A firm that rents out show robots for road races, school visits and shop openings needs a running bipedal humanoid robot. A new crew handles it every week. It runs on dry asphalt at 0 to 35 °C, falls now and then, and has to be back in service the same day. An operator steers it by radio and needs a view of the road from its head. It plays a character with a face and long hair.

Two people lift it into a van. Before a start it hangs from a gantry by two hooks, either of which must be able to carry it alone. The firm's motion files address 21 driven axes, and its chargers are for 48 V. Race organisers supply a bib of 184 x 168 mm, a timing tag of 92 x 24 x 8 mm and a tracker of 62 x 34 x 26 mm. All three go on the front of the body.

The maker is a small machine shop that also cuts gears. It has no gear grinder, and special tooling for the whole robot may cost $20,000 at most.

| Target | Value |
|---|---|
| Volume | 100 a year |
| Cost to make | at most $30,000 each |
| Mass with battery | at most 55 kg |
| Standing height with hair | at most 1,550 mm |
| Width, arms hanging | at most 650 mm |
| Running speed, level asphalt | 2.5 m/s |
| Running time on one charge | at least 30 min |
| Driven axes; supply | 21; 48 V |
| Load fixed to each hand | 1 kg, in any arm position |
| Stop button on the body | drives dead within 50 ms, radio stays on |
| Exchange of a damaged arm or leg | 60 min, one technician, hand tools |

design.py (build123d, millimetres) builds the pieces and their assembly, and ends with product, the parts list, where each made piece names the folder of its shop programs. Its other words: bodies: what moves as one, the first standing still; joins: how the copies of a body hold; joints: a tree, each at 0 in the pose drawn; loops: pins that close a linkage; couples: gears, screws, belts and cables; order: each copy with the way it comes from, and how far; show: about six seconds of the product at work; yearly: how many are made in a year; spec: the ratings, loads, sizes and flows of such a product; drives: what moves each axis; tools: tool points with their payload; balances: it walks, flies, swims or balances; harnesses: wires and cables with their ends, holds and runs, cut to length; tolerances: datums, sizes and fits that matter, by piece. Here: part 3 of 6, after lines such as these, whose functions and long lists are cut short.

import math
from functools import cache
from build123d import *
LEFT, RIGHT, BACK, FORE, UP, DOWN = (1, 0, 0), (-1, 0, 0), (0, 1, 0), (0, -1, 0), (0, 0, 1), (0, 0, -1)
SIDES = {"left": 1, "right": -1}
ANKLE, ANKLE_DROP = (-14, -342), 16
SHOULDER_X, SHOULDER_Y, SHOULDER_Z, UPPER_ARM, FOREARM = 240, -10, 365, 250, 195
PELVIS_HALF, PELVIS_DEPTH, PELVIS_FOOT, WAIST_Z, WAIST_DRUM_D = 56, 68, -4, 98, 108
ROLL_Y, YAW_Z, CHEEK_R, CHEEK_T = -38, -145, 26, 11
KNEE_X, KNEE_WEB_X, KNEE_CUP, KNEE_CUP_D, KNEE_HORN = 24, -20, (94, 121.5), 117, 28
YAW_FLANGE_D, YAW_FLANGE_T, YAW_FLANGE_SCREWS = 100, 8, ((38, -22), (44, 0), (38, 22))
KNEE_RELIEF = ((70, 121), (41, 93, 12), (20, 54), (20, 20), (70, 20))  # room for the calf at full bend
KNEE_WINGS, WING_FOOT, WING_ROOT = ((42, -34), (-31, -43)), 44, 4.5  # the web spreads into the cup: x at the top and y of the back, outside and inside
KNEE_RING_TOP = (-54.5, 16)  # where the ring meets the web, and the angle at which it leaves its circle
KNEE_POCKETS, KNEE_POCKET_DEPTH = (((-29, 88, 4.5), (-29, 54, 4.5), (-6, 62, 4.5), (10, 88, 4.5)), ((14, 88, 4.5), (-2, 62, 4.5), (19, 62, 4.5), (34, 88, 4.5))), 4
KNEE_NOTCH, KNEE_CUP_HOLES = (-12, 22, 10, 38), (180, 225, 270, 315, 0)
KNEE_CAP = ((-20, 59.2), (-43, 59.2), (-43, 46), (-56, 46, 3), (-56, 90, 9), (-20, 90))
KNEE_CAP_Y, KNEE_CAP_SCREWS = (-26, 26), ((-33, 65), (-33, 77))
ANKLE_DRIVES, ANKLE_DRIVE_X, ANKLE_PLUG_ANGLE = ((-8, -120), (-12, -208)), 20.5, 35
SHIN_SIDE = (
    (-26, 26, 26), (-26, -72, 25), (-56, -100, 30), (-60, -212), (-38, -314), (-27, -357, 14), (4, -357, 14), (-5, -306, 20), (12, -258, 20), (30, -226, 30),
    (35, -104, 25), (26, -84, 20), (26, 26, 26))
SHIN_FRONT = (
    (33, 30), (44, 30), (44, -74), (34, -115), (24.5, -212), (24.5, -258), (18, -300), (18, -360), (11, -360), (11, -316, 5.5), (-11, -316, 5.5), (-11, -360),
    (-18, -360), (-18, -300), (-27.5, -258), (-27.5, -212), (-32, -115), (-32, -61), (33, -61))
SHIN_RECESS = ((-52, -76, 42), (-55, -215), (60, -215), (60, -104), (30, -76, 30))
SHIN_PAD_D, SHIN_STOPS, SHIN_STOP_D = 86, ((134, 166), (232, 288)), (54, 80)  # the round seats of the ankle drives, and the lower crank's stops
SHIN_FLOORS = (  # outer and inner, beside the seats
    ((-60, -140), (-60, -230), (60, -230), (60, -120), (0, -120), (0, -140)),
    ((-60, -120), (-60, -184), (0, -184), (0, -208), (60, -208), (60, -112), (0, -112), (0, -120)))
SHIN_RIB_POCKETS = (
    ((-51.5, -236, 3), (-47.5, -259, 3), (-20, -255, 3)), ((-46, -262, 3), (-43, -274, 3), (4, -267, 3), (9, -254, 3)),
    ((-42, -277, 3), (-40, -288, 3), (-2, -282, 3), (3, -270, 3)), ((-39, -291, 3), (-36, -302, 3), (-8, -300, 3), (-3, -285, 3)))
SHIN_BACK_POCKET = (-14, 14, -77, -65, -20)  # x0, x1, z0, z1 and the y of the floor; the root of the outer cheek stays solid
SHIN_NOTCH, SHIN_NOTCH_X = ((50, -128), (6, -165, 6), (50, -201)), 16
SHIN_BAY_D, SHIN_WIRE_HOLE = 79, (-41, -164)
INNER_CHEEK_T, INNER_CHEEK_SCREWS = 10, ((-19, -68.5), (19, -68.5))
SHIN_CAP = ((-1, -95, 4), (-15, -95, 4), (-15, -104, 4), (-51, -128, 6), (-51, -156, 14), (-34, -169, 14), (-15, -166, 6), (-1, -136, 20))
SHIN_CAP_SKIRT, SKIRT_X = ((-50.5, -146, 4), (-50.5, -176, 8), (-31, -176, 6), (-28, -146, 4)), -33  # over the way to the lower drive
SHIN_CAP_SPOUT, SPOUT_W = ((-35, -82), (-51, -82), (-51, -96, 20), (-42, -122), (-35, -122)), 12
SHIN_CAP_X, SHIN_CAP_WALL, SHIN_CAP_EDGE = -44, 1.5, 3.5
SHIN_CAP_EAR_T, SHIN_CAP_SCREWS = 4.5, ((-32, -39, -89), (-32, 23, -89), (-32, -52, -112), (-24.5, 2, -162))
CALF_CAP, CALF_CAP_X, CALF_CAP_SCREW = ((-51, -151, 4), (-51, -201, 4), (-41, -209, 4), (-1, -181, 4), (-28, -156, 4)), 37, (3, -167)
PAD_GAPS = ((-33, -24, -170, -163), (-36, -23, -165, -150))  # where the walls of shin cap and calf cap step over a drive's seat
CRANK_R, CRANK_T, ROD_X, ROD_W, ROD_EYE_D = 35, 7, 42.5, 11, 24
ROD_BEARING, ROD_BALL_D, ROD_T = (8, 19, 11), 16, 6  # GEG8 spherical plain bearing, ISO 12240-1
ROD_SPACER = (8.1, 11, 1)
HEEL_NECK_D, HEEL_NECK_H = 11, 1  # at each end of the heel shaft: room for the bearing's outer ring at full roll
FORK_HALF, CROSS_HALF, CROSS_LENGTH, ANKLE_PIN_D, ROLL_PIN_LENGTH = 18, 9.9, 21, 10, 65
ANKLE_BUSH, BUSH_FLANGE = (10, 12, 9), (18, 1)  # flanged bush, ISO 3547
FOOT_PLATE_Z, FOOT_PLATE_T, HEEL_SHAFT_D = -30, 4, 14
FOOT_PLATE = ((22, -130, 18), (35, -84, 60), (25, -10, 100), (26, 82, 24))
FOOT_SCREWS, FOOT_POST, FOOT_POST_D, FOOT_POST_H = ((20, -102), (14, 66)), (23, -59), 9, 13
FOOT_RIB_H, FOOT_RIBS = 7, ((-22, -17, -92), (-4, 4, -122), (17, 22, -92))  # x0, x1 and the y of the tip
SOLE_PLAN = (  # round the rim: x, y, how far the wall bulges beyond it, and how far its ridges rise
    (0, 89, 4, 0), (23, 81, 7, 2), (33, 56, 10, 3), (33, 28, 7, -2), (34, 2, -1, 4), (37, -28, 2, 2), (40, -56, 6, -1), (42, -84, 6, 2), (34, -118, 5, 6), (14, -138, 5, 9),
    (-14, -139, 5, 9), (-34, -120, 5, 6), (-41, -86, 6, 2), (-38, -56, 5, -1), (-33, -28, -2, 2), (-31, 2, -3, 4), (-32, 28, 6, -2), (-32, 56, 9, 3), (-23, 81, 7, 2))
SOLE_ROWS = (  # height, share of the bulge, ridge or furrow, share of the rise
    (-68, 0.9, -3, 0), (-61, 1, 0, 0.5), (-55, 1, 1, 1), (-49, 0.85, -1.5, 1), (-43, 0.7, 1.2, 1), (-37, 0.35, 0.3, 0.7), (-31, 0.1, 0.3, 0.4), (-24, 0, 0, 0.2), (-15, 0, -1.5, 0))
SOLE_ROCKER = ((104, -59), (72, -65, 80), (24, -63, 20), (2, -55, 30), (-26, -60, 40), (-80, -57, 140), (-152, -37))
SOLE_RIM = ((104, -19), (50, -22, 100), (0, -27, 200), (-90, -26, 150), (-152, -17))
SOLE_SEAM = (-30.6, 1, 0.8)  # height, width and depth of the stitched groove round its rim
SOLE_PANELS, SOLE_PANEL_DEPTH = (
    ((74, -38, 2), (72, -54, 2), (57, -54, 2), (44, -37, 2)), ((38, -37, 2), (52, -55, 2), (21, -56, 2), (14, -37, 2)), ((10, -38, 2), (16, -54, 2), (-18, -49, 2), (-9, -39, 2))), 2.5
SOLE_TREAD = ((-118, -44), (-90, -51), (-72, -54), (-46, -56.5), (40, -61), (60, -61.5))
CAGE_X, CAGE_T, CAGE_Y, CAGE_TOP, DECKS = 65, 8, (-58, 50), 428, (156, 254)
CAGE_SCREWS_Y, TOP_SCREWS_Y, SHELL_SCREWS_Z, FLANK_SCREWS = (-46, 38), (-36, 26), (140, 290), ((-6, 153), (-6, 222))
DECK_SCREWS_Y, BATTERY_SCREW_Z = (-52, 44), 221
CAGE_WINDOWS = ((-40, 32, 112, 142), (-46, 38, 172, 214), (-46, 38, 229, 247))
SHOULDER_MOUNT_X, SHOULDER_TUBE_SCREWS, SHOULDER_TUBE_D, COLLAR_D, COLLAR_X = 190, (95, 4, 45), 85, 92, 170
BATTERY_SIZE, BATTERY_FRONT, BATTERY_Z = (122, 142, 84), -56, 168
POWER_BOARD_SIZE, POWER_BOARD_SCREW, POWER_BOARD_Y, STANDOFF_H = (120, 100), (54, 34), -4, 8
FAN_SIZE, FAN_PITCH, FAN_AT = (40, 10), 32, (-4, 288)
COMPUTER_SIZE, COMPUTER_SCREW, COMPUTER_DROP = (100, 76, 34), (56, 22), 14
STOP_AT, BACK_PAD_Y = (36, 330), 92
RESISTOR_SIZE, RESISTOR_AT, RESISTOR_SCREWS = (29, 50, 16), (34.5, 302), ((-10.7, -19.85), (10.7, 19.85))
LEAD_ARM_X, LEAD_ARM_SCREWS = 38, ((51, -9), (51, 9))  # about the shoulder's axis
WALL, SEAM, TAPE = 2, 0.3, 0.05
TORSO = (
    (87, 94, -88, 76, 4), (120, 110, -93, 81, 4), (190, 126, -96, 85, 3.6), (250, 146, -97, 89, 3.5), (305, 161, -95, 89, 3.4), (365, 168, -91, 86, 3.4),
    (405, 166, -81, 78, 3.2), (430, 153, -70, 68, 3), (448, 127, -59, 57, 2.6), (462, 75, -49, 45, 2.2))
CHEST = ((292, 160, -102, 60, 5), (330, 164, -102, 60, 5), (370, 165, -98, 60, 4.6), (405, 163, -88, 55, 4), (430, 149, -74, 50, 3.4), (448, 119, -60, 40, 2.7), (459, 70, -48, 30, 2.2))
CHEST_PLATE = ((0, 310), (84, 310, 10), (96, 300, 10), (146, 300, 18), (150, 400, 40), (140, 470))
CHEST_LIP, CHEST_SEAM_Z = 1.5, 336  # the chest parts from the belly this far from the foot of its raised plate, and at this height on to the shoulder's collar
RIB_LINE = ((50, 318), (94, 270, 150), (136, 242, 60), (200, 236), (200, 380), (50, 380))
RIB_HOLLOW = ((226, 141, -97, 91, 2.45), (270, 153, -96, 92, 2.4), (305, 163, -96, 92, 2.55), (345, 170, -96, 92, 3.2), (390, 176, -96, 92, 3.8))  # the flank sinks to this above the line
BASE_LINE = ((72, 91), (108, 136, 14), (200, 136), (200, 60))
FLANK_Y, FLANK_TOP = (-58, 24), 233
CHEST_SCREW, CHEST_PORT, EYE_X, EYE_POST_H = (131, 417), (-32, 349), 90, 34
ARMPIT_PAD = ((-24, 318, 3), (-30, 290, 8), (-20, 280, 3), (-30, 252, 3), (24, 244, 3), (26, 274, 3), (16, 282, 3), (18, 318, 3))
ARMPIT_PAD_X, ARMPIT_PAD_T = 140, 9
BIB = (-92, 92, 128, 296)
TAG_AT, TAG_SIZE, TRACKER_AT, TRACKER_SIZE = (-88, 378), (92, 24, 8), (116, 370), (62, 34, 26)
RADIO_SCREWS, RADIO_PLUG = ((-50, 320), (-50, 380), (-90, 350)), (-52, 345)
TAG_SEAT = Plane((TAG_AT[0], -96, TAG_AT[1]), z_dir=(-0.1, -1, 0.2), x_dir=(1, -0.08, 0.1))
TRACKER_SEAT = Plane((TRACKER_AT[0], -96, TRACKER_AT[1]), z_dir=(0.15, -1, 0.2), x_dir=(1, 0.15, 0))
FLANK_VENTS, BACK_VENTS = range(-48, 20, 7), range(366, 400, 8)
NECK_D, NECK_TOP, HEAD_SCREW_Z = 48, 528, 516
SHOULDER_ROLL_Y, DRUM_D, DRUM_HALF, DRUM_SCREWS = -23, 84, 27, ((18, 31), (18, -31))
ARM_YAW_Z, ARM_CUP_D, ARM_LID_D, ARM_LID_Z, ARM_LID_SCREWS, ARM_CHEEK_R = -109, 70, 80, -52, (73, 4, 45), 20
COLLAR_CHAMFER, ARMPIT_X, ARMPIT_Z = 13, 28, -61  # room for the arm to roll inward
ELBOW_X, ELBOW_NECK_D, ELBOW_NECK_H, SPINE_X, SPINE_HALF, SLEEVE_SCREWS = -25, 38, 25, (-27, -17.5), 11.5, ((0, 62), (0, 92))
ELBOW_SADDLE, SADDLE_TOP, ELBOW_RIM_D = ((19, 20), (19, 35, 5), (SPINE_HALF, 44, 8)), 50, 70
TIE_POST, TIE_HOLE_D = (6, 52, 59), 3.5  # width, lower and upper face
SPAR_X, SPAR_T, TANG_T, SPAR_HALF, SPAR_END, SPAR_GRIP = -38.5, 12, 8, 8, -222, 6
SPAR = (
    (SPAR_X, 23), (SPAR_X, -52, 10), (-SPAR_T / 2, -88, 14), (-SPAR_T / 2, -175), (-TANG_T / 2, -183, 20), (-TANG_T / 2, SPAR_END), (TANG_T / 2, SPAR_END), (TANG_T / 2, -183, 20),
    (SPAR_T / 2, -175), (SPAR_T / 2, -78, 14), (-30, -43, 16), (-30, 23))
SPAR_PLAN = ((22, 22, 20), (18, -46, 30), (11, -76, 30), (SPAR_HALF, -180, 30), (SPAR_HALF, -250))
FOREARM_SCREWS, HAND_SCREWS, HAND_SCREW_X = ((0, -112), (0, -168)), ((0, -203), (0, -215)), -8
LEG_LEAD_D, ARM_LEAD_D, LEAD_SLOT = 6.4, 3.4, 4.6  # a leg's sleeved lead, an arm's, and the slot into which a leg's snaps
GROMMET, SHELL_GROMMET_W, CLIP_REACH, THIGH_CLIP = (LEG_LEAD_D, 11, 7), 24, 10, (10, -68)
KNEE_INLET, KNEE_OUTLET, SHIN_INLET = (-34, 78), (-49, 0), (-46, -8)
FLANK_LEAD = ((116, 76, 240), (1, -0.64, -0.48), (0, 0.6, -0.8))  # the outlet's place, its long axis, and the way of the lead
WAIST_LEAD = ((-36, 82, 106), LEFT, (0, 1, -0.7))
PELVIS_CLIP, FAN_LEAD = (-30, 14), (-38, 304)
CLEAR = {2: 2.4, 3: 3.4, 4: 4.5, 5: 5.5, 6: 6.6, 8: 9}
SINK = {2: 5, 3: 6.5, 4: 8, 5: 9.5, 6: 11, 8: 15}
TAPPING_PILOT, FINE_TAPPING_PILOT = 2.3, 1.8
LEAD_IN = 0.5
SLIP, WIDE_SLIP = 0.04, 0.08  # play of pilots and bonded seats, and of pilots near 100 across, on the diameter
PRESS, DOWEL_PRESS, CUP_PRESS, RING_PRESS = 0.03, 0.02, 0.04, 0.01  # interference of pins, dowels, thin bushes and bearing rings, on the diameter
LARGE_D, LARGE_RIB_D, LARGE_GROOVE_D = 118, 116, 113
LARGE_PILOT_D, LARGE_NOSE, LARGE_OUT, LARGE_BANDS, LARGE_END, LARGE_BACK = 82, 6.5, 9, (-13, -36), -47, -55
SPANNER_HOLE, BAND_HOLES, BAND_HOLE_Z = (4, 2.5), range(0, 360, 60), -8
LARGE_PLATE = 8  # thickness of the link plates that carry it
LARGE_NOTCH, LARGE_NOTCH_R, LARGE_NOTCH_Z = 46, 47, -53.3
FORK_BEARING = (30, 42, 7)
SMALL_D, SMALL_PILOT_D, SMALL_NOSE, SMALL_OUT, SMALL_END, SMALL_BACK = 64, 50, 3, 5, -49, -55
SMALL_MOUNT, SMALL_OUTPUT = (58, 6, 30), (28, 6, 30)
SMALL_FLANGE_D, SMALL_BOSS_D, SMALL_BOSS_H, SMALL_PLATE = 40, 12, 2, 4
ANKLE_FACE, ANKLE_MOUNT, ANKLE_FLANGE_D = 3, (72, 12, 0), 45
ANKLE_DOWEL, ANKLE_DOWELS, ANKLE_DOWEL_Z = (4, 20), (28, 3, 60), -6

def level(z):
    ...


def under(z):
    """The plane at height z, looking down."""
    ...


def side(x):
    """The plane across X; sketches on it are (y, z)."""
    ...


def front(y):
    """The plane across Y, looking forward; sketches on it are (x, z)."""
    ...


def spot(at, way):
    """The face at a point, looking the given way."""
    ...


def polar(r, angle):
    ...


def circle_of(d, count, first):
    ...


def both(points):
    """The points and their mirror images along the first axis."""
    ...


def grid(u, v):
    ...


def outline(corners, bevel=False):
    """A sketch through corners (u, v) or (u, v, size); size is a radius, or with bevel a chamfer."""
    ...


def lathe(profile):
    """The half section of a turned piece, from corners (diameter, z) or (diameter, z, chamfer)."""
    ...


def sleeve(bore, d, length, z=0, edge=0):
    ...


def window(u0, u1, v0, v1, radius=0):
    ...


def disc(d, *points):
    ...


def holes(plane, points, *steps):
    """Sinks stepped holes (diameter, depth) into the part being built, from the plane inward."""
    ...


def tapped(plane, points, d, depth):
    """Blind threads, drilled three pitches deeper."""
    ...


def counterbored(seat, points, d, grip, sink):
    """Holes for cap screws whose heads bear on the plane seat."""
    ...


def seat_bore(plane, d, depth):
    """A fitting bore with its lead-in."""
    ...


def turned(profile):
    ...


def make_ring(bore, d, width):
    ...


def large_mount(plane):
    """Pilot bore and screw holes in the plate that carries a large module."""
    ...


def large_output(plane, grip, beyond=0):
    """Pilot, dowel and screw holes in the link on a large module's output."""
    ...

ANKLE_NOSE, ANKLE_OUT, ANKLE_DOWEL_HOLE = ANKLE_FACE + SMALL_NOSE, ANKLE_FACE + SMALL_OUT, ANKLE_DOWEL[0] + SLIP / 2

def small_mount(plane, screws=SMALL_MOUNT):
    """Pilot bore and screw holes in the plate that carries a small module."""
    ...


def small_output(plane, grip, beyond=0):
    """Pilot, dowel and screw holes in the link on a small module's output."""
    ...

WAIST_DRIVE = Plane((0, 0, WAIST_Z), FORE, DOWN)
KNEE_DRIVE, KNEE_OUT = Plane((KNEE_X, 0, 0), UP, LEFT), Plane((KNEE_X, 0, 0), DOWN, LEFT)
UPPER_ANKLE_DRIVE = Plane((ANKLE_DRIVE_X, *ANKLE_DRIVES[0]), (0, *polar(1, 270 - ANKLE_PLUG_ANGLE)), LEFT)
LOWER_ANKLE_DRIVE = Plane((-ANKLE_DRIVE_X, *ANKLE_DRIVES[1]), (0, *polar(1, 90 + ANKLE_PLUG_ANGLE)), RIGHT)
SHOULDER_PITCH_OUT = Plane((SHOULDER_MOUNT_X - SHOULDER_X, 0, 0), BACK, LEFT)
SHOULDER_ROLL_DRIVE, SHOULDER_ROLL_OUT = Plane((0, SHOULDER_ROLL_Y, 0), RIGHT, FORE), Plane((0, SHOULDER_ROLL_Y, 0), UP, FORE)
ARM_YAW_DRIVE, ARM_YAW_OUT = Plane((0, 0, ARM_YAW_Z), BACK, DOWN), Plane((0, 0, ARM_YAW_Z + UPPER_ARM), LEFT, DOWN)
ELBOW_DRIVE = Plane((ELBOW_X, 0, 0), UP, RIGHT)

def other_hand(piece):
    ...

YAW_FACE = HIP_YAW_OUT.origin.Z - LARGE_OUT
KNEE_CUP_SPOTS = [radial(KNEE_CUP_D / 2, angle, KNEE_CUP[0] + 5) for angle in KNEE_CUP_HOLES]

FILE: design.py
@cache
def make_left_knee_housing():
    (low, top), outer, (ring_y, ring_angle) = KNEE_CUP, KNEE_X + LARGE_PLATE, KNEE_RING_TOP
    with BuildPart() as housing:
        extrude(level(KNEE_HORN) * disc(LARGE_D), low + 1 - KNEE_HORN)
        extrude(level(low) * disc(KNEE_CUP_D), top - low)
        for x0, x1 in ((-70, KNEE_WEB_X), (outer, 70)):
            extrude(window(x0, x1, -70, 70), low, mode=Mode.SUBTRACT)
        extrude(side(0) * outline(KNEE_RELIEF), 70, both=True, mode=Mode.SUBTRACT)
        extrude(side(outer) * disc(LARGE_D + 1), -70, mode=Mode.SUBTRACT)
        with BuildSketch(side(KNEE_X)):
            Circle((LARGE_D + 1) / 2)
            add(outline([(0, 0), polar((LARGE_D + 1) / 2, 180 - ring_angle), (ring_y, KNEE_HORN), (0, KNEE_HORN)]))
        extrude(amount=LARGE_PLATE)
        for foot, (x, y) in zip((outer, KNEE_WEB_X), KNEE_WINGS):
            flare = outline([(0, WING_FOOT), (foot, WING_FOOT), (x, low, WING_ROOT), (2 * x, low), (2 * x, low + 1), (0, low + 1)])
            back = outline([(-70, WING_FOOT), (y, WING_FOOT), (y, low, WING_ROOT), (y + 2 * WING_ROOT, low), (y + 2 * WING_ROOT, low + 1), (-70, low + 1)])
            add(prism(front(0), flare, 0, 70) & prism(side(0), back - disc(LARGE_D + 1), -70, 70))
        extrude(level(KNEE_HORN) * (disc(2 * LARGE_D) - disc(LARGE_D)), top, mode=Mode.SUBTRACT)
        extrude(front(-LARGE_D / 2) * window(*KNEE_NOTCH, 3.5), -22, mode=Mode.SUBTRACT)
        for face in KNEE_CUP_SPOTS:
            holes(face, [], SPANNER_HOLE)
        for corners in KNEE_POCKETS:
            extrude(side(outer) * outline(corners), -KNEE_POCKET_DEPTH, mode=Mode.SUBTRACT)
        extrude(side(KNEE_WEB_X) * window(-23, 18, 63, 88, 10.5), 42, mode=Mode.SUBTRACT)
        seat_bore(level(top), YAW_FLANGE_D, top - YAW_FACE + YAW_FLANGE_T)
        holes(level(top), [], (64, top - low - 3))
        holes(level(top), both(YAW_FLANGE_SCREWS), (CLEAR[5], top - low))
        large_mount(KNEE_DRIVE)
        for y, z in KNEE_CAP_SCREWS:
            tapped(spot((KNEE_WEB_X, y, z), RIGHT), [], 3, 7)
    return housing.part


def make_right_knee_housing():
    return other_hand(make_left_knee_housing())


def lead_slot(plane, at, depth):
    """A seat for a leg's lead, open toward +X."""
    holes(plane, [at], (LEG_LEAD_D, depth))
    extrude(plane * window(at[0], 0, at[1] - LEAD_SLOT / 2, at[1] + LEAD_SLOT / 2), -depth, mode=Mode.SUBTRACT)


@cache
def make_left_knee_cap():
    """The black cover over the knee drive's plugs; the lead from the thigh and the one to the shin snap into its slots as it goes on."""
    (y0, y1), flush, notch, half = KNEE_CAP_Y, KNEE_X + LARGE_BACK, LARGE_NOTCH_R + SEAM, LARGE_NOTCH / 2 - SEAM
    with BuildPart() as cap:
        extrude(front(y1) * outline(KNEE_CAP), y1 - y0)
        extrude(front(y1 - 5) * outline([(KNEE_WEB_X, 61), (KNEE_WEB_X, 88), (-54, 88, 7), (-54, 61, 1)]), y1 - y0 - 5 - WALL, mode=Mode.SUBTRACT)
        extrude(front(y1 - 5) * window(flush + WALL, KNEE_WEB_X + 1, 50, 88), y1 - y0 - 5 - WALL, mode=Mode.SUBTRACT)
        for near, far in ((y0, KNEE_OUTLET[1] - 8), (KNEE_OUTLET[1] + 8, y1)):
            extrude(window(-60, -40, near, far), KNEE_CAP[0][1], mode=Mode.SUBTRACT)
        extrude(side(KNEE_WEB_X) * window(y0 - 13, y0 + 1, 60, 89, 0.9), -3)
        extrude(side(KNEE_WEB_X) * outline([(y1 - 16, 46), (y1 + 4, 46), (y1 + 4, 70)]), -40, mode=Mode.SUBTRACT)  # room for the calf
        extrude(side(flush) * window(-half, half, notch, KNEE_CAP[0][1] + WALL, 1.5), KNEE_WEB_X - 3.5 - flush)  # an apron closes the notch in the drive's cover
        extrude(level(notch) * window(flush + WALL, KNEE_WEB_X, WALL - half, half - WALL), 20, mode=Mode.SUBTRACT)
        holes(side(KNEE_WEB_X), KNEE_CAP_SCREWS, (CLEAR[3], 3))
        lead_slot(level(63), KNEE_OUTLET, 20)
        lead_slot(front(y1 - 6), KNEE_INLET, 8)
    return cap.part


def make_right_knee_cap():
    return other_hand(make_left_knee_cap())


# ---------------------------------------------------------------- shin and ankle

SHIN_HALF = ANKLE_DRIVE_X + SMALL_PLATE
SHIN_PAD_X = SHIN_HALF + ANKLE_FACE
ANKLE_PIN_HOLE = ANKLE_PIN_D - PRESS  # the bushes want a pin of full size, so the interference comes off the hole
INNER_CHEEK_X = KNEE_X + LARGE_BACK - 1

@cache
def make_left_shin():
    with BuildPart() as shin:
        extrude(side(0) * outline(SHIN_SIDE), 50, both=True)
        extrude(front(0) * outline(SHIN_FRONT), 70, both=True, mode=Mode.INTERSECT)
        recess = outline(SHIN_RECESS)
        extrude(side(SHIN_PAD_X) * recess, 30, mode=Mode.SUBTRACT)
        extrude(side(-SHIN_PAD_X) * (recess - window(-70, 70, SHIN_WIRE_HOLE[1], 0)), -30, mode=Mode.SUBTRACT)
        for way, drive, at, floor in zip((1, -1), (UPPER_ANKLE_DRIVE, LOWER_ANKLE_DRIVE), ANKLE_DRIVES, SHIN_FLOORS):
            with BuildSketch(side(way * SHIN_HALF)) as beside:
                add(recess)
                add(outline(floor), mode=Mode.INTERSECT)
                add(disc(SHIN_PAD_D, at), mode=Mode.SUBTRACT)
                fillet([v for v in beside.vertices() if v.X < -40 and v.Y > -200], 3)
            extrude(amount=way * 30, mode=Mode.SUBTRACT)
            holes(drive.offset(ANKLE_FACE), [], (SHIN_BAY_D, 70))
            small_mount(drive.offset(ANKLE_FACE), ANKLE_MOUNT)
            for corners in SHIN_RIB_POCKETS:
                extrude(side(way * 8) * outline(corners), way * 30, mode=Mode.SUBTRACT)
        with BuildSketch(side(-SHIN_PAD_X)):
            with Locations(ANKLE_DRIVES[1]):
                for first, last in SHIN_STOPS:
                    Polygon(polar(20, first), polar(60, first), polar(60, last), polar(20, last), align=None)
                Circle(SHIN_STOP_D[1] / 2, mode=Mode.INTERSECT)
                Circle(SHIN_STOP_D[0] / 2, mode=Mode.SUBTRACT)
        extrude(amount=INNER_CHEEK_X + SHIN_PAD_X)
        extrude(LOWER_ANKLE_DRIVE.offset(ANKLE_FACE + SMALL_PLATE) * disc(6.1, *circle_of(*ANKLE_MOUNT)), 10, mode=Mode.SUBTRACT)
        *opening, floor = SHIN_BACK_POCKET
        extrude(front(floor) * window(*opening, 5.5), -90, mode=Mode.SUBTRACT)
        extrude(side(SHIN_NOTCH_X) * outline(SHIN_NOTCH), -70, mode=Mode.SUBTRACT)
        holes(side(SHIN_HALF), [SHIN_WIRE_HOLE], (17, 2 * SHIN_HALF))
        seat_bore(spot((-FORK_HALF, *ANKLE), RIGHT), ANKLE_PIN_HOLE, 2 * FORK_HALF)
        large_output(KNEE_OUT, CHEEK_T)
        for y, z in INNER_CHEEK_SCREWS:
            tapped(spot((INNER_CHEEK_X, y, z), RIGHT), [], 5, 12)
        for at in SHIN_CAP_SCREWS:
            tapped(spot(at, RIGHT), [], 3, 10)
        tapped(side(SHIN_HALF), [CALF_CAP_SCREW], 3, 7)
    return shin.part


def make_right_shin():
    return other_hand(make_left_shin())


def make_inner_cheek():
    with BuildPart() as cheek:
        extrude(side(INNER_CHEEK_X) * outline(both([(CHEEK_R, -76, 7), (CHEEK_R, CHEEK_R, CHEEK_R)])), -INNER_CHEEK_T)
        chamfer(cheek.faces().sort_by(Axis.X)[0].edges(), 2)
        seat_bore(side(INNER_CHEEK_X), FORK_BEARING[1], FORK_BEARING[2])
        holes(side(INNER_CHEEK_X), [], (FORK_BEARING[1] - 5, FORK_BEARING[2] + 1))
        holes(side(INNER_CHEEK_X), INNER_CHEEK_SCREWS, (CLEAR[5], INNER_CHEEK_T))
    return cheek.part


@cache
def make_left_shin_cap():
    """The black cover over the upper drive's plugs; its spout, on a bar across the shin, grips the lead from the knee."""
    depth, spout = -SHIN_HALF - SHIN_CAP_X, front(SHIN_INLET[1])
    (face, y0, z), (_, y1, _), (_, front_y, front_z), (floor, back_y, back_z) = SHIN_CAP_SCREWS
    with BuildPart() as room:
        extrude(side(SHIN_CAP_X + SHIN_CAP_WALL) * grown(SHIN_CAP, -SHIN_CAP_WALL), depth)
        fillet(room.faces().sort_by(Axis.X)[0].edges(), SHIN_CAP_EDGE - SHIN_CAP_WALL)
        extrude(side(SKIRT_X + SHIN_CAP_WALL) * grown(SHIN_CAP_SKIRT, -SHIN_CAP_WALL), depth)
        extrude(spout * (grown(SHIN_CAP_SPOUT, -SHIN_CAP_WALL) & window(-60, 0, -130, z - 2)), SPOUT_W / 2 - WALL, both=True)
        extrude(spout * window(SHIN_CAP_X + WALL, 0, front_z, z - 2), SPOUT_W / 2 - WALL, both=True)
    with BuildPart() as duct:
        extrude(spout * outline(SHIN_CAP_SPOUT), SPOUT_W / 2, both=True)
        fillet([edge for edge in duct.edges().filter_by(Axis.Y, reverse=True) if edge.center().X < SHIN_CAP_X], 2.5)
    with BuildPart() as cap:
        extrude(side(SHIN_CAP_X) * outline(SHIN_CAP), depth)
        fillet(cap.faces().sort_by(Axis.X)[0].edges(), SHIN_CAP_EDGE)
        extrude(side(SKIRT_X) * outline(SHIN_CAP_SKIRT), -SHIN_HALF - SKIRT_X)
        add(duct.part)
        for x, ear in ((face, (y0 - 4, y1 + 4, z - 4, z + 4)), (face, (front_y - 4, front_y + 4, front_z - 26, front_z + 4)), (floor, (back_y - 22, back_y + 4, back_z - 4, back_z + 4))):
            extrude(side(x) * window(*ear, 3.9), -SHIN_CAP_EAR_T)
        add(room.part, mode=Mode.SUBTRACT)
        holes(UPPER_ANKLE_DRIVE, [], (SMALL_D + 1, SEAM - SMALL_BACK))
        holes(side(-SHIN_HALF), ANKLE_DRIVES[1:], (SHIN_PAD_D + 3, ANKLE_FACE + SEAM))
        extrude(side(-SHIN_HALF) * window(*PAD_GAPS[0]), -ANKLE_FACE - SEAM, mode=Mode.SUBTRACT)
        for x, *at in SHIN_CAP_SCREWS:
            holes(spot((x - SHIN_CAP_EAR_T, *at), RIGHT), [], (CLEAR[3], SHIN_CAP_EAR_T))
        lead_slot(level(z + 10), SHIN_INLET, 13)
    return cap.part


def make_right_shin_cap():
    return other_hand(make_left_shin_cap())


@cache
def make_left_calf_cap():
    """The black cover over the lower ankle drive's plug."""
    y, z = CALF_CAP_SCREW
    with BuildPart() as cap:
        extrude(side(SHIN_HALF) * outline(CALF_CAP), CALF_CAP_X - SHIN_HALF)
        chamfer(cap.faces().sort_by(Axis.X)[-1].edges(), 1)
        extrude(side(SHIN_HALF) * window(y - 24, y + 4, z - 4, z + 3.5, 3), 3)
        with BuildSketch(side(SHIN_HALF)):
            add(outline(CALF_CAP))
            offset(amount=-1.6)
        extrude(amount=CALF_CAP_X - SHIN_HALF - 1.5, mode=Mode.SUBTRACT)
        holes(LOWER_ANKLE_DRIVE, [], (SMALL_D + 1, SEAM - SMALL_BACK))
        holes(side(SHIN_PAD_X + SEAM), ANKLE_DRIVES[:1], (SHIN_PAD_D + 2 * SEAM, SMALL_PLATE))
        extrude(side(SHIN_HALF) * window(*PAD_GAPS[1]), ANKLE_FACE + SEAM, mode=Mode.SUBTRACT)
        holes(side(SHIN_HALF + 3), [CALF_CAP_SCREW], (CLEAR[3], 3))
    return cap.part


def make_right_calf_cap():
    return other_hand(make_left_calf_cap())


CRANK_PIN = (-CRANK_R, 0)
CRANK_FACE = ROD_X - ROD_BEARING[2] / 2 - ANKLE_DRIVE_X
ROD_LENGTHS = [math.dist(at, ANKLE) for at in ANKLE_DRIVES]


def make_crank():
    """In the frame of its drive."""
    with BuildPart() as crank:
        with BuildSketch(level(ANKLE_OUT)) as plan:
            Circle(SMALL_FLANGE_D / 2)
            add(outline([(0, -14), (0, 14), (-CRANK_R - 8, 7.5, 7), (-CRANK_R - 8, -7.5, 7)]))
            fillet([v for v in plan.vertices() if -20 < v.X < -1], 8)
        extrude(amount=CRANK_T)
        extrude(level(ANKLE_OUT) * disc(11.5, CRANK_PIN), CRANK_FACE - ANKLE_OUT)
        holes(level(CRANK_FACE), [CRANK_PIN], (8, CRANK_FACE))
        seat_bore(under(ANKLE_OUT), SMALL_BOSS_D, CRANK_T)
        holes(under(ANKLE_OUT), circle_of(*ANKLE_DOWELS), (ANKLE_DOWEL_HOLE, CRANK_T))
        counterbored(level(ANKLE_OUT + 4.5), circle_of(*SMALL_OUTPUT), 4, 4.5, CRANK_T - 4.5)
    return crank.part


def push_rod(length):
    with BuildPart() as rod:
        with BuildSketch(level(-ROD_T / 2)) as plan:
            add(disc(ROD_EYE_D, (0, 0), (length, 0)))
            add(window(0, length, -ROD_W / 2, ROD_W / 2))
            fillet([v for v in plan.vertices() if abs(abs(v.Y) - ROD_W / 2) < 0.01], 15)
        extrude(amount=ROD_T)
        for x in (0, length):  # the bearings are as wide as the rod, and are pressed home on a flat anvil
            seat_bore(spot((x, 0, ROD_T / 2), UP), ROD_BEARING[1] - CUP_PRESS, ROD_T)
    return rod.part


def make_long_rod():
    return push_rod(ROD_LENGTHS[0])


def make_short_rod():
    return push_rod(ROD_LENGTHS[1])


def make_rod_bearing_inner():
    with BuildPart() as ball:
        Sphere(ROD_BALL_D / 2 - 0.05)
        revolve(lathe(sleeve(*ROD_BEARING, -ROD_BEARING[2] / 2)), Axis.Z, mode=Mode.INTERSECT)
    return ball.part


def make_rod_bearing_outer():
    with BuildPart() as ring:
        Cylinder(ROD_BEARING[1] / 2, ROD_T)
        Sphere(ROD_BALL_D / 2, mode=Mode.SUBTRACT)
    return ring.part


def make_rod_spacer():
    return make_ring(*ROD_SPACER)


BUSH_SEATS = [face for way in (1, -1) for face in (spot((way * CROSS_HALF, 0, 0), (way, 0, 0)), spot((0, way * CROSS_LENGTH, -ANKLE_DROP), (0, way, 0)))]


def make_ankle_cross():
    low = -ANKLE_DROP - CROSS_HALF
    with BuildPart() as cross:
        extrude(side(0) * outline(both([(CROSS_LENGTH, low), (CROSS_LENGTH, -6), (10.5, -6, 4.5), (10.5, 10.5, 10.5)])), CROSS_HALF, both=True)
        extrude(front(0) * outline(both([(CROSS_HALF, low, CROSS_HALF), (CROSS_HALF, 20)])), CROSS_LENGTH, both=True, mode=Mode.INTERSECT)
        for face in BUSH_SEATS:
            seat_bore(face, ANKLE_BUSH[1], CROSS_LENGTH)
    return cross.part


PITCH_PIN = [(5, 1.5), (18, 1.5, LEAD_IN), (18, 0), (ANKLE_PIN_D, 0), (ANKLE_PIN_D, -2 * FORK_HALF, LEAD_IN), (5, -2 * FORK_HALF)]
HEEL_HALF = ROD_X - ROD_BEARING[2] / 2
HEEL_SHOULDER = HEEL_HALF - HEEL_NECK_H
HEEL_SHAFT = [
    (0, -HEEL_HALF), (HEEL_NECK_D, -HEEL_HALF), (HEEL_NECK_D, -HEEL_SHOULDER), (HEEL_SHAFT_D - 1, 1 - HEEL_SHOULDER), (HEEL_SHAFT_D - 1, -10),
    (HEEL_SHAFT_D + CUP_PRESS, -9), (HEEL_SHAFT_D + CUP_PRESS, 9), (HEEL_SHAFT_D + 3, 9), (HEEL_SHAFT_D + 3, 12), (HEEL_SHAFT_D - 1, 18),
    (HEEL_SHAFT_D - 1, HEEL_SHOULDER - 1), (HEEL_NECK_D, HEEL_SHOULDER), (HEEL_NECK_D, HEEL_HALF), (0, HEEL_HALF)]


def make_pitch_pin():
    return turned(PITCH_PIN)


def make_roll_pin():
    return turned([(0, 2), (14, 2, LEAD_IN), (14, 0), (ANKLE_PIN_D, 0), (ANKLE_PIN_D, -ROLL_PIN_LENGTH, LEAD_IN), (0, -ROLL_PIN_LENGTH)])


def make_ankle_bush():
    """Its flange stops it in the cross and takes the thrust."""
    (bore, d, length), (flange_d, flange_t) = ANKLE_BUSH, BUSH_FLANGE
    bore, d, end = bore + 2 * PRESS, d + CUP_PRESS, flange_t - length
    return turned([(bore, flange_t, LEAD_IN), (flange_d, flange_t), (flange_d, 0), (d, 0), (d, end, 0.3), (bore, end)])


def make_heel_shaft():
    with BuildPart() as shaft:
        revolve(lathe(HEEL_SHAFT), Axis.Z)
        for end in (level(HEEL_HALF), under(-HEEL_HALF)):
            tapped(end, [], 8, 10)
    return shaft.part


LUG_Y, HEEL_LUG_R = CROSS_LENGTH + BUSH_FLANGE[1] + 0.1, HEEL_SHAFT_D / 2 + 3.5
SOLE_INSERTS = both([*FOOT_SCREWS, FOOT_POST])


def make_foot_plate():
    top, back, crest = FOOT_PLATE_Z + FOOT_PLATE_T, CRANK_R + HEEL_LUG_R, ANKLE_DROP + HEEL_LUG_R
    with BuildPart() as foot:
        extrude(level(FOOT_PLATE_Z) * outline(both(FOOT_PLATE)), FOOT_PLATE_T)
        with BuildSketch(level(top)) as plan:  # three ribs run on from the block to the toes
            add(outline([(-22, -62), (22, -62), (22, 50, 6), (-22, 50, 6)]))
            for x0, x1, tip in FOOT_RIBS:
                add(outline([(x0, -62), (x0, tip, 2.4), (x1, tip, 2.4), (x1, -62)]))
            fillet([v for v in plan.vertices() if abs(v.Y + 62) < 0.01 and abs(v.X) < 20], 6.2)
        extrude(amount=FOOT_RIB_H)
        with BuildSketch(level(top)):  # the bridge over the instep, on its two posts
            add(disc(FOOT_POST_D, *both([FOOT_POST])))
            add(window(-FOOT_POST[0], FOOT_POST[0], FOOT_POST[1] - 2, FOOT_POST[1] + 2))
        extrude(amount=FOOT_POST_H)
        extrude(front(-LUG_Y) * outline([(-22, top + FOOT_RIB_H), (22, top + FOOT_RIB_H), (0, 22, 10)]), 10)
        extrude(side(0) * outline([(LUG_Y, top), (back, top), (back, crest, HEEL_LUG_R), (CRANK_R - 8, crest, 9), (LUG_Y, 8)]), 9, both=True)
        for y0, y1 in ((-55, -36), (-18, 18)):
            extrude(level(top) * window(-17, 17, y0, y1, 6.5), FOOT_RIB_H, mode=Mode.SUBTRACT)
        seat_bore(front(-LUG_Y - 10), ANKLE_PIN_HOLE, 90)
        seat_bore(spot((9, CRANK_R, ANKLE_DROP), LEFT), HEEL_SHAFT_D, 18)
        holes(level(top + FOOT_POST_H), SOLE_INSERTS, (CLEAR[4], FOOT_POST_H + FOOT_PLATE_T))
    return foot.part


def sole_ring(z, bulge, ridge, rise):
    """A line round the sole's wall."""
    points = []
    for before, (x, y, out, lift), after in zip(SOLE_PLAN[-1:] + SOLE_PLAN, SOLE_PLAN, SOLE_PLAN[1:] + SOLE_PLAN):
        outward = Vector(before[1] - after[1], after[0] - before[0]).normalized()
        points.append(Vector(x, y, z + rise * lift) + outward * (bulge * out + ridge))
    return Wire([Edge.make_spline(points, periodic=True, parameters=list(range(len(points) + 1)))])


def sole_body(less=0):
    return Solid.make_loft([sole_ring(z, bulge, ridge - less, rise) for z, bulge, ridge, rise in SOLE_ROWS])


@cache
def make_left_sole():
    """The sole of a running shoe, size 36, with six threaded inserts."""
    (seam_z, seam_w, seam_depth), core = SOLE_SEAM, sole_body(SOLE_PANEL_DEPTH)
    with BuildPart() as sole:
        add(sole_body())
        add(prism(level(seam_z), disc(400), 0, seam_w) - sole_body(seam_depth), mode=Mode.SUBTRACT)
        for corners in SOLE_PANELS:
            add(prism(side(0), outline(corners), -60, 0) - core, mode=Mode.SUBTRACT)
        for edge, beyond in ((SOLE_ROCKER, -80), (SOLE_RIM, 0)):
            extrude(side(0) * outline([*edge, (edge[-1][0], beyond), (edge[0][0], beyond)]), 60, both=True, mode=Mode.SUBTRACT)
        for y, z in SOLE_TREAD:
            extrude(side(0) * window(y - 2, y + 2, -80, z), 60, both=True, mode=Mode.SUBTRACT)
        with BuildSketch(level(FOOT_PLATE_Z)):
            add(outline(both(FOOT_PLATE)))
            offset(amount=SEAM)
        extrude(amount=10, mode=Mode.SUBTRACT)
        holes(level(FOOT_PLATE_Z), SOLE_INSERTS, (4, 10))
    return sole.part


def make_right_sole():
    return other_hand(make_left_sole())


# ---------------------------------------------------------------- torso cage

CAGE_MID, CAGE_OUT, TOP_FACE = CAGE_X + CAGE_T / 2, CAGE_X + CAGE_T, CAGE_TOP + CAGE_T
BASE_SCREWS = both([(CAGE_MID, y) for y in CAGE_SCREWS_Y])
TOP_SCREWS = both([(CAGE_MID, y) for y in TOP_SCREWS_Y])
TRAY_SCREWS, BASE_COVER_SCREWS = [(x, y + POWER_BOARD_Y) for x, y in grid(*POWER_BOARD_SCREW)], grid(52, 52)
NECK_SCREWS = circle_of(NECK_D - 10, 4, 45)
COMPUTER_SCREWS = [(x, y + POWER_BOARD_Y) for x, y in grid(*COMPUTER_SCREW)]
POWER_BOARD_Z = DECKS[1] + CAGE_T + STANDOFF_H
RESISTOR_FEET = [(-y, z) for y, z in RESISTOR_SCREWS]
BATTERY_MID = BATTERY_Z + BATTERY_SIZE[2] / 2
TUBE_ROOT = CAGE_OUT - SHOULDER_MOUNT_X
SHOULDER_TUBE = [
    (SMALL_PILOT_D, SMALL_PLATE), (COLLAR_D, SMALL_PLATE, COLLAR_CHAMFER), (COLLAR_D, COLLAR_X - SHOULDER_MOUNT_X), (SHOULDER_TUBE_D, COLLAR_X - SHOULDER_MOUNT_X), (SHOULDER_TUBE_D, TUBE_ROOT + 8),
    (104, TUBE_ROOT + 8), (104, TUBE_ROOT), (SHOULDER_TUBE_D - 1 - SLIP, TUBE_ROOT), (SHOULDER_TUBE_D - 1 - SLIP, TUBE_ROOT - 3, LEAD_IN), (SHOULDER_TUBE_D - 5, TUBE_ROOT - 3),
    (SHOULDER_TUBE_D - 5, 0, 7.5), (SMALL_PILOT_D, 0, LEAD_IN)]
NECK = sleeve(NECK_D - 20, NECK_D, NECK_TOP - TOP_FACE, TOP_FACE, LEAD_IN)


def make_torso_base():
    with BuildPart() as base:
        extrude(level(WAIST_Z) * window(-CAGE_OUT - 3, CAGE_OUT + 3, -62, 60, 14), -LARGE_PLATE)
        large_mount(WAIST_DRIVE)
        counterbored(under(WAIST_Z - 4), [(x, -y) for x, y in BASE_SCREWS], 4, 4, 4)
        holes(level(WAIST_Z), BASE_COVER_SCREWS, (3, LARGE_PLATE))
    return base.part


def make_cage_side():
    """Drawn about its middle plane: both sides of the cage are the same piece."""
    (y0, y1), face = CAGE_Y, side(CAGE_T / 2)
    with BuildPart() as plate:
        extrude(face * outline([(y0, WAIST_Z), (y1, WAIST_Z), (y1, 396), (y1 - 14, CAGE_TOP), (y0 + 12, CAGE_TOP), (y0, 406)]), -CAGE_T)
        for opening in CAGE_WINDOWS:
            extrude(face * window(*opening, 8), -CAGE_T, mode=Mode.SUBTRACT)
        holes(face, [(SHOULDER_Y, SHOULDER_Z)], (SHOULDER_TUBE_D - 1, CAGE_T))
        holes(face, [(SHOULDER_Y + y, SHOULDER_Z + z) for y, z in circle_of(*SHOULDER_TUBE_SCREWS)], (CLEAR[4], CAGE_T))
        holes(face, [FAN_AT], (FAN_SIZE[0] - 3, CAGE_T))
        holes(face, [FAN_LEAD], (GROMMET[1], CAGE_T))
        holes(face, [(RESISTOR_AT[0] + y, RESISTOR_AT[1] + z) for y, z in RESISTOR_SCREWS], (3, CAGE_T))
        holes(face, [(SHOULDER_Y + y, SHOULDER_Z + z) for y, z in LEAD_ARM_SCREWS], (3, CAGE_T))
        holes(face, [*((FAN_AT[0] + y, FAN_AT[1] + z) for y, z in grid(FAN_PITCH / 2, FAN_PITCH / 2)), *FLANK_SCREWS], (3, CAGE_T))
        holes(face, [(y, z + CAGE_T / 2) for y in DECK_SCREWS_Y for z in DECKS], (CLEAR[4], CAGE_T))
        tapped(under(WAIST_Z), [(0, -y) for y in CAGE_SCREWS_Y], 4, 10)
        tapped(level(CAGE_TOP), [(0, y) for y in TOP_SCREWS_Y], 4, 10)
        tapped(front(y0), [(0, z) for z in SHELL_SCREWS_Z], 4, 10)
        for z in (*SHELL_SCREWS_Z, BATTERY_SCREW_Z):
            tapped(spot((0, y1, z), BACK), [], 4, 10)
    return plate.part


def make_deck():
    with BuildPart() as deck:
        extrude(window(-CAGE_X, CAGE_X, *CAGE_Y), CAGE_T)
        for x0, x1 in ((-47, -4), (4, 47)):
            extrude(window(x0, x1, CAGE_Y[0] + 8, CAGE_Y[1] - 8, 8), CAGE_T, mode=Mode.SUBTRACT)
        holes(level(CAGE_T), TRAY_SCREWS, (3, CAGE_T))
        for x, y in both([(CAGE_X, y) for y in DECK_SCREWS_Y]):
            tapped(spot((x, y, CAGE_T / 2), (x, 0, 0)), [], 4, 10)
    return deck.part


def make_top_plate():
    with BuildPart() as plate:
        extrude(level(CAGE_TOP) * outline(both([(CAGE_OUT + 2, -46, 6), (EYE_X + 10, -22, 6), (EYE_X + 10, 2, 6), (CAGE_OUT + 2, 36, 6)])), CAGE_T)
        for x0, x1 in ((-50, -28), (28, 50)):
            extrude(level(CAGE_TOP) * window(x0, x1, -36, 26, 8), CAGE_T, mode=Mode.SUBTRACT)
        counterbored(level(CAGE_TOP + 4), TOP_SCREWS, 4, 4, 4)
        for points, d in (([(0, SHOULDER_Y)], NECK_D - 20), ([(x, y + SHOULDER_Y) for x, y in NECK_SCREWS], CLEAR[4]), (both([(EYE_X, SHOULDER_Y)]), 6), (COMPUTER_SCREWS, 3)):
            holes(level(TOP_FACE), points, (d, CAGE_T))
    return plate.part


def make_shoulder_tube():
    """In the frame of the shoulder pitch drive; its outer end is the black collar."""
    with BuildPart() as tube:
        revolve(lathe(SHOULDER_TUBE), Axis.Z)
        small_mount(Plane.XY)
        holes(level(TUBE_ROOT + 8), circle_of(*SHOULDER_TUBE_SCREWS), (4, 8))
    return tube.part


def make_lead_arm():
    """It holds an arm's lead on the shoulder's axis, far enough inboard for the lead to twist."""
    y, near = LEAD_ARM_SCREWS[0][0], ARM_LEAD_D / 2
    with BuildPart() as arm:
        extrude(side(CAGE_X) * window(y - 6, y + 6, -14, 14, 3), -3)
        strut = [(LEAD_ARM_X - 5, near), (LEAD_ARM_X + 8, near, 6), (CAGE_X - 2, y - 6), (CAGE_X - 2, y + 6), (LEAD_ARM_X + 5, near + 4, 2), (LEAD_ARM_X - 3, near + 4), (LEAD_ARM_X - 3, near + 6), (LEAD_ARM_X - 5, near + 6)]
        extrude(outline(strut), 2.5, both=True)
        holes(side(CAGE_X), LEAD_ARM_SCREWS, (CLEAR[3], 3))
    return arm.part


def make_neck():
    with BuildPart() as neck:
        revolve(lathe(NECK), Axis.Z)
        tapped(under(TOP_FACE), NECK_SCREWS, 4, 10)
        holes(side(NECK_D / 2), [(0, HEAD_SCREW_Z)], (4, NECK_D))
    return neck.part


# ---------------------------------------------------------------- arm frame

ARM_CUP = [
    (SMALL_PILOT_D, ARM_YAW_Z - SMALL_PLATE), (ARM_CUP_D, ARM_YAW_Z - SMALL_PLATE, LEAD_IN), (ARM_CUP_D, ARM_LID_Z - 6), (ARM_LID_D, ARM_LID_Z - 6), (ARM_LID_D, ARM_LID_Z),
    (SMALL_D + 1, ARM_LID_Z, LEAD_IN), (SMALL_D + 1, ARM_YAW_Z), (SMALL_PILOT_D, ARM_YAW_Z, LEAD_IN)]
ARM_CHEEK_Y = SHOULDER_ROLL_Y - SMALL_OUT
ARMPITS = both([(ARMPIT_X + ARM_LID_D / 2, 0)])  # scallops that clear the collar, on both sides so that one piece serves both arms
ELBOW_TOP = ARM_YAW_OUT.origin.Z - SMALL_OUT
TIE_Z = sum(TIE_POST[1:]) / 2
TIE_HOLE = spot((-6, TIE_POST[0] / 2, TIE_Z), BACK)


def make_shoulder_bracket():
    inner, face = SHOULDER_PITCH_OUT.origin.X + SMALL_OUT, SHOULDER_ROLL_Y - SMALL_PLATE
    with BuildPart() as bracket:
        extrude(side(inner) * outline([(face, -21), (21, -21, 14), (21, 21, 14), (face, 21)]), 12)
        extrude(front(SHOULDER_ROLL_Y) * disc(DRUM_D - 2 * WALL - SEAM), SMALL_PLATE)
        with BuildSketch(front(SHOULDER_ROLL_Y)):  # horns round the roll drive stiffen its plate
            Circle(DRUM_D / 2 - WALL - SEAM / 2)
            Circle(SMALL_D / 2 + 1, mode=Mode.SUBTRACT)
            add(window(-4, 50, -50, 50), mode=Mode.SUBTRACT)
        extrude(amount=-10)
        extrude(front(30) * window(inner + 4.5, inner + 20, -4.5, 4.5, 3.5), 30, mode=Mode.SUBTRACT)  # way of the wires
        small_mount(SHOULDER_ROLL_DRIVE)
        small_output(SHOULDER_PITCH_OUT, 4.5, 12)
        holes(front(face), DRUM_SCREWS, (6.1, 2.2), (CLEAR[3], SMALL_PLATE))
    return bracket.part


def make_arm_bracket():
    with BuildPart() as bracket:
        with BuildSketch(level(ARM_LID_Z)):
            Circle(ARM_LID_D / 2)
            Circle(20, mode=Mode.SUBTRACT)
            add(window(-8, 8, 28, 50, 3.5), mode=Mode.SUBTRACT)
            add(disc(ARM_LID_D, *ARMPITS), mode=Mode.SUBTRACT)
        extrude(amount=6)
        extrude(front(ARM_CHEEK_Y) * outline(both([(ARM_CHEEK_R - 1, ARM_LID_Z + 6), (ARM_CHEEK_R + 0.5, ARM_CHEEK_R, ARM_CHEEK_R)])), 7)
        small_output(SHOULDER_ROLL_OUT, 4.5, 2.5)
        holes(level(ARM_LID_Z + 6), circle_of(*ARM_LID_SCREWS), (CLEAR[3], 6))
    return bracket.part


def make_arm_cup():
    with BuildPart() as cup:
        revolve(lathe(ARM_CUP), Axis.Z)
        small_mount(ARM_YAW_DRIVE)
        holes(level(ARM_LID_Z), circle_of(*ARM_LID_SCREWS), (3, 6))
        extrude(level(ARM_LID_Z) * window(-8, 8, 20, 50), -12, mode=Mode.SUBTRACT)
        holes(level(ARM_LID_Z), ARMPITS, (ARM_LID_D, ARM_LID_Z - ARMPIT_Z))
    return cup.part


def make_elbow_bracket():
    (x0, x1), neck_end = SPINE_X, ELBOW_TOP - ELBOW_NECK_H
    with BuildPart() as bracket:
        extrude(level(neck_end) * disc(ELBOW_NECK_D), ELBOW_NECK_H)
        with BuildSketch(level(neck_end)) as foot:
            Circle(ELBOW_NECK_D / 2)
            add(window(x0, 0, -SPINE_HALF, SPINE_HALF))
            fillet([v for v in foot.vertices() if x0 + 1 < v.X < 0], 6.5)
        extrude(amount=7)
        for x, top in ((x0, neck_end), (ELBOW_X - SMALL_PLATE, SADDLE_TOP)):  # the spine spreads into a rim round the elbow drive
            with BuildSketch(side(x)) as ring:
                Circle(ELBOW_RIM_D / 2)
                add(outline(both([*ELBOW_SADDLE, (SPINE_HALF, top)])))
                fillet([v for v in ring.vertices() if 20 < v.Y < 30], 6)
            extrude(amount=x1 - x)
        holes(ELBOW_DRIVE, [], (SMALL_D + SEAM, x1 - ELBOW_X))
        small_mount(ELBOW_DRIVE)
        small_output(ARM_YAW_OUT, ELBOW_NECK_H)
        holes(side(x1), SLEEVE_SCREWS, (3, x1 - x0))
        extrude(side(x1) * window(-TIE_POST[0] / 2, TIE_POST[0] / 2, *TIE_POST[1:], 1), -x1 - ARM_LEAD_D / 2)  # it holds the elbow's lead on the yaw axis
        holes(TIE_HOLE, [], (TIE_HOLE_D, TIE_POST[0]))
    return bracket.part

def make_forearm_spar():
    with BuildPart() as spar:
        extrude(side(0) * outline(both(SPAR_PLAN)), 40, both=True)
        extrude(front(0) * outline(SPAR), 30, both=True, mode=Mode.INTERSECT)
        small_output(ELBOW_DRIVE, SPAR_GRIP, ELBOW_X - SMALL_OUT - SPAR_X - SPAR_GRIP)
        holes(side(SPAR_T / 2), FOREARM_SCREWS, (CLEAR[3], SPAR_T))
        holes(side(TANG_T / 2), HAND_SCREWS, (3, TANG_T))
    return spar.part


# ---------------------------------------------------------------- flowing bodies

def oval(z, half, y0, y1, fullness):
    """A superellipse at height z, as one closed spline."""
    points = []
    for k in range(24):
        c, s = polar(1, 15 * k + 97.5)
        r = (abs(c) ** fullness + abs(s) ** fullness) ** (-1 / fullness)
        points.append(Vector(half * r * c, (y0 + y1) / 2 + (y1 - y0) / 2 * r * s, z))
    return Wire([Edge.make_spline(points, periodic=True, parameters=list(range(25)))])


def even(rows, count=14):
    """Rows at even steps, on curves through the given ones that never overshoot them."""
    steps = [math.hypot(b[0] - a[0], max(abs(v - u) for u, v in zip(a[1:4], b[1:4]))) for a, b in zip(rows, rows[1:])]
    rates = [[(v - u) / h for u, v in zip(a, b)] for a, b, h in zip(rows, rows[1:], steps)]
    slopes = [rates[0], *([2 * p * q / (p + q) if p * q > 0 else 0 for p, q in zip(a, b)] for a, b in zip(rates, rates[1:])), rates[-1]]
    for i in range(count):
        s, k = i * sum(steps) / (count - 1), 0
        while k < len(steps) - 1 and s > steps[k]:
            s, k = s - steps[k], k + 1
        t, h = s / steps[k], steps[k]
        yield [(1 + 2 * t) * (1 - t) ** 2 * a + t * (1 - t) ** 2 * h * p + t * t * (3 - 2 * t) * b + t * t * (t - 1) * h * q for a, b, p, q in zip(rows[k], rows[k + 1], slopes[k], slopes[k + 1])]


@cache
def body(rows, inset=0, ends=(0, 0)):
    """The smooth solid through rows, or the one that lies inset within it; ends shifts its lowest and highest row."""
    moved = []
    for k, row in enumerate(rows):
        before, after = rows[max(k - 1, 0)], rows[min(k + 1, len(rows) - 1)]
        x, y0, y1 = (inset * min(math.hypot(1, (after[i] - before[i]) / (after[0] - before[0])), 3) for i in (1, 2, 3))
        moved.append((row[0] + ends[0] * (k == 0) + ends[1] * (k == len(rows) - 1), row[1] - x, row[2] + y0, row[3] - y1, row[4]))
    return Solid.make_loft([oval(*row) for row in even(moved)])


def strand(points, sizes):
    """A round strand along a spline; sizes are (share of its length, diameter)."""
    path, across, rings = Edge.make_spline([Vector(*p) for p in points]), Vector(0.3, 1, 0.2), []
    for share, d in sizes:
        along = path.tangent_at(share)
        across = (across - along * across.dot(along)).normalized()
        rings.append(Wire.make_circle(d / 2, Plane(path.position_at(share), across, along)))
    return Solid.make_loft(rings)


def prism(plane, sketch, near, far):
    """The sketch drawn out from near to far along the plane's normal, as a tool."""
    return Solid.extrude((plane.offset(near) * sketch).face(), plane.z_dir * (far - near))


def grown(corners, by):
    with BuildSketch(mode=Mode.PRIVATE) as sketch:
        add(outline(corners))
        if by:
            offset(amount=by, kind=Kind.INTERSECTION)
    return sketch.sketch


# ---------------------------------------------------------------- torso shells

SHELL_POSTS = both([(CAGE_MID, z) for z in SHELL_SCREWS_Z])


@cache
def torso_body(inset):
    """Belly, the hollows over its rib line, and the chest plate as one solid."""
    with BuildPart() as torso:
        add(body(TORSO, inset, (inset, -inset)))
        for way in (1, -1):
            over_line = grown([(way * x, *rest) for x, *rest in RIB_LINE], inset)
            add(prism(front(0), over_line, -SHOULDER_Y + 2, 150) - body(RIB_HOLLOW, inset), mode=Mode.SUBTRACT)
        add(body(CHEST, inset, (0, -inset)) & prism(front(0), grown(both(CHEST_PLATE[1:]), -inset), 20, 150))
    return torso.part


@cache
def torso_skin():
    """The whole wall with its bosses and openings, before it is parted into shells."""
    (y0, y1), half = CAGE_Y, BATTERY_SIZE[0] / 2
    with BuildPart() as room:
        add(torso_body(WALL))
        extrude(front(y0) * disc(13, *SHELL_POSTS), 60, mode=Mode.SUBTRACT)
        extrude(front(y1) * disc(13, *SHELL_POSTS), -60, mode=Mode.SUBTRACT)
        extrude(front(0) * disc(10, *both([CHEST_SCREW])), 100, both=True, mode=Mode.SUBTRACT)
        extrude(level(WAIST_Z - LARGE_PLATE) * disc(10, *BASE_COVER_SCREWS), -5, mode=Mode.SUBTRACT)
        for way in (1, -1):
            extrude(side(way * CAGE_OUT) * disc(11, *FLANK_SCREWS), way * 90, mode=Mode.SUBTRACT)
    with BuildPart() as skin:
        add(torso_body(0))
        extrude(front(BACK_PAD_Y) * disc(12, *RADIO_SCREWS), 20)
        add(room.part, mode=Mode.SUBTRACT)
        extrude(side(0) * disc(SHOULDER_TUBE_D + 2 * SEAM, (SHOULDER_Y, SHOULDER_Z)), 200, both=True, mode=Mode.SUBTRACT)
        holes(level(480), [(0, SHOULDER_Y)], (NECK_D + 2 * SEAM, 40))
        holes(level(480), both([(EYE_X, SHOULDER_Y)]), (17, 40))
        extrude(front(y1) * window(-half - 16, half + 16, BATTERY_Z - 1, BATTERY_Z + BATTERY_SIZE[2] + 1, 5), -60, mode=Mode.SUBTRACT)
        counterbored(front(y0 - 4), SHELL_POSTS, 4, 4, 60)
        for x, z in SHELL_POSTS:
            counterbored(spot((x, y1 + 4, z), BACK), [], 4, 4, 60)
    return skin.part


def flank_window(by):
    return window(FLANK_Y[0] - by, FLANK_Y[1] + by, 60, FLANK_TOP + by, 6)


def largest(shape):
    return max(shape.solids(), key=lambda solid: solid.volume)


@cache
def torso_shell(way):
    with BuildPart() as shell:
        add(torso_skin())
        split(bisect_by=front(SHOULDER_Y), keep=Keep.TOP if way > 0 else Keep.BOTTOM)
        extrude(front(0) * grown(both(BASE_LINE), SEAM), 150, both=True, mode=Mode.SUBTRACT)
        extrude(side(0) * flank_window(SEAM), 200, both=True, mode=Mode.SUBTRACT)
    return largest(shell.part)


def chest_zone(by):
    return grown(both(CHEST_PLATE[1:]), CHEST_LIP + by) + window(-200, 200, CHEST_SEAM_Z - by, 500)


def make_belly_shell():
    with BuildPart() as shell:
        add(torso_shell(1))
        extrude(front(0) * chest_zone(SEAM), 150, mode=Mode.SUBTRACT)
    return shell.part


def make_chest_shell():
    with BuildPart() as shell:
        add(torso_shell(1))
        extrude(front(0) * chest_zone(0), 150, mode=Mode.INTERSECT)
        counterbored(front(SHOULDER_Y - 3), both([CHEST_SCREW]), 3, 3, 90)
        holes(front(-110), [CHEST_PORT], (5, 20))
        for (width, height, _), plane in ((TAG_SIZE, TAG_SEAT), (TRACKER_SIZE, TRACKER_SEAT)):
            extrude(plane * window(-width / 4, width / 4, -height / 3, height / 3, 3), -3)
    return shell.part


LEAD_OUTLETS = {**{f"{hand} flank": Plane(*((s * x, y, z) for x, y, z in FLANK_LEAD)) for hand, s in SIDES.items()}, "waist": Plane(*WAIST_LEAD)}


def outlet(more=0):
    """The outline of a lead's opening in the back shell, through which its plug passes."""
    with BuildSketch(mode=Mode.PRIVATE) as sketch:
        SlotOverall(SHELL_GROMMET_W + more, GROMMET[1] + more)
    return sketch.sketch


def make_back_shell():
    with BuildPart() as shell:
        add(torso_shell(-1))
        holes(front(SHOULDER_Y), both([CHEST_SCREW]), (TAPPING_PILOT, 9))
        extrude(front(BACK_PAD_Y) * disc(36, STOP_AT), 8)
        holes(front(BACK_PAD_Y - 12), [STOP_AT], (30, 10), (16.2, 12))
        holes(front(BACK_PAD_Y - 30), RADIO_SCREWS, (SINK[3], 27), (CLEAR[3], 30))
        holes(front(60), [RADIO_PLUG], (18, 40))
        for z in BACK_VENTS:
            extrude(front(50) * window(-30, 90, z - 2, z + 2, 1.9), -60, mode=Mode.SUBTRACT)
        for seat in LEAD_OUTLETS.values():
            extrude(seat * outlet(5), -22)
            extrude(seat * outlet(3), 20, mode=Mode.SUBTRACT)
            extrude(seat * outlet(), -30, mode=Mode.SUBTRACT)
    return shell.part


def make_base_cover():
    with BuildPart() as cover:
        add(largest(torso_skin() & prism(front(0), outline(both(BASE_LINE)), -150, 150)))
        holes(level(WAIST_Z), [], (LARGE_D, 20))
        holes(level(WAIST_Z), BASE_COVER_SCREWS, (CLEAR[3], 20))
    return cover.part


@cache
def make_left_flank_panel():
    with BuildPart() as panel:
        add(largest(torso_skin() & prism(side(0), flank_window(0), CAGE_OUT, 200)))
        extrude(front(0) * grown(both(BASE_LINE), SEAM), 150, both=True, mode=Mode.SUBTRACT)
        for y in FLANK_VENTS:
            extrude(side(90) * window(y - 1.2, y + 1.2, 162, 212, 1.1), 90, mode=Mode.SUBTRACT)
        counterbored(side(CAGE_OUT + 3), FLANK_SCREWS, 3, 3, 90)
    return panel.part


def make_right_flank_panel():
    return other_hand(make_left_flank_panel())


@cache
def make_left_armpit_pad():
    """A foam cushion that keeps the swinging arm off the shells."""
    with BuildPart() as pad:
        with BuildSketch(side(ARMPIT_PAD_X)):
            add(outline(ARMPIT_PAD))
        extrude(amount=35, taper=1.5)
        add(body(TORSO, -ARMPIT_PAD_T), mode=Mode.INTERSECT)
        add(body(TORSO, -TAPE), mode=Mode.SUBTRACT)
    return pad.part


def make_right_armpit_pad():
    return other_hand(make_left_armpit_pad())


def make_race_bib():
    with BuildPart() as bib:
        add(body(TORSO, -1) & prism(front(0), window(*BIB), 0, 150))
        add(body(TORSO, -TAPE), mode=Mode.SUBTRACT)
    return bib.part
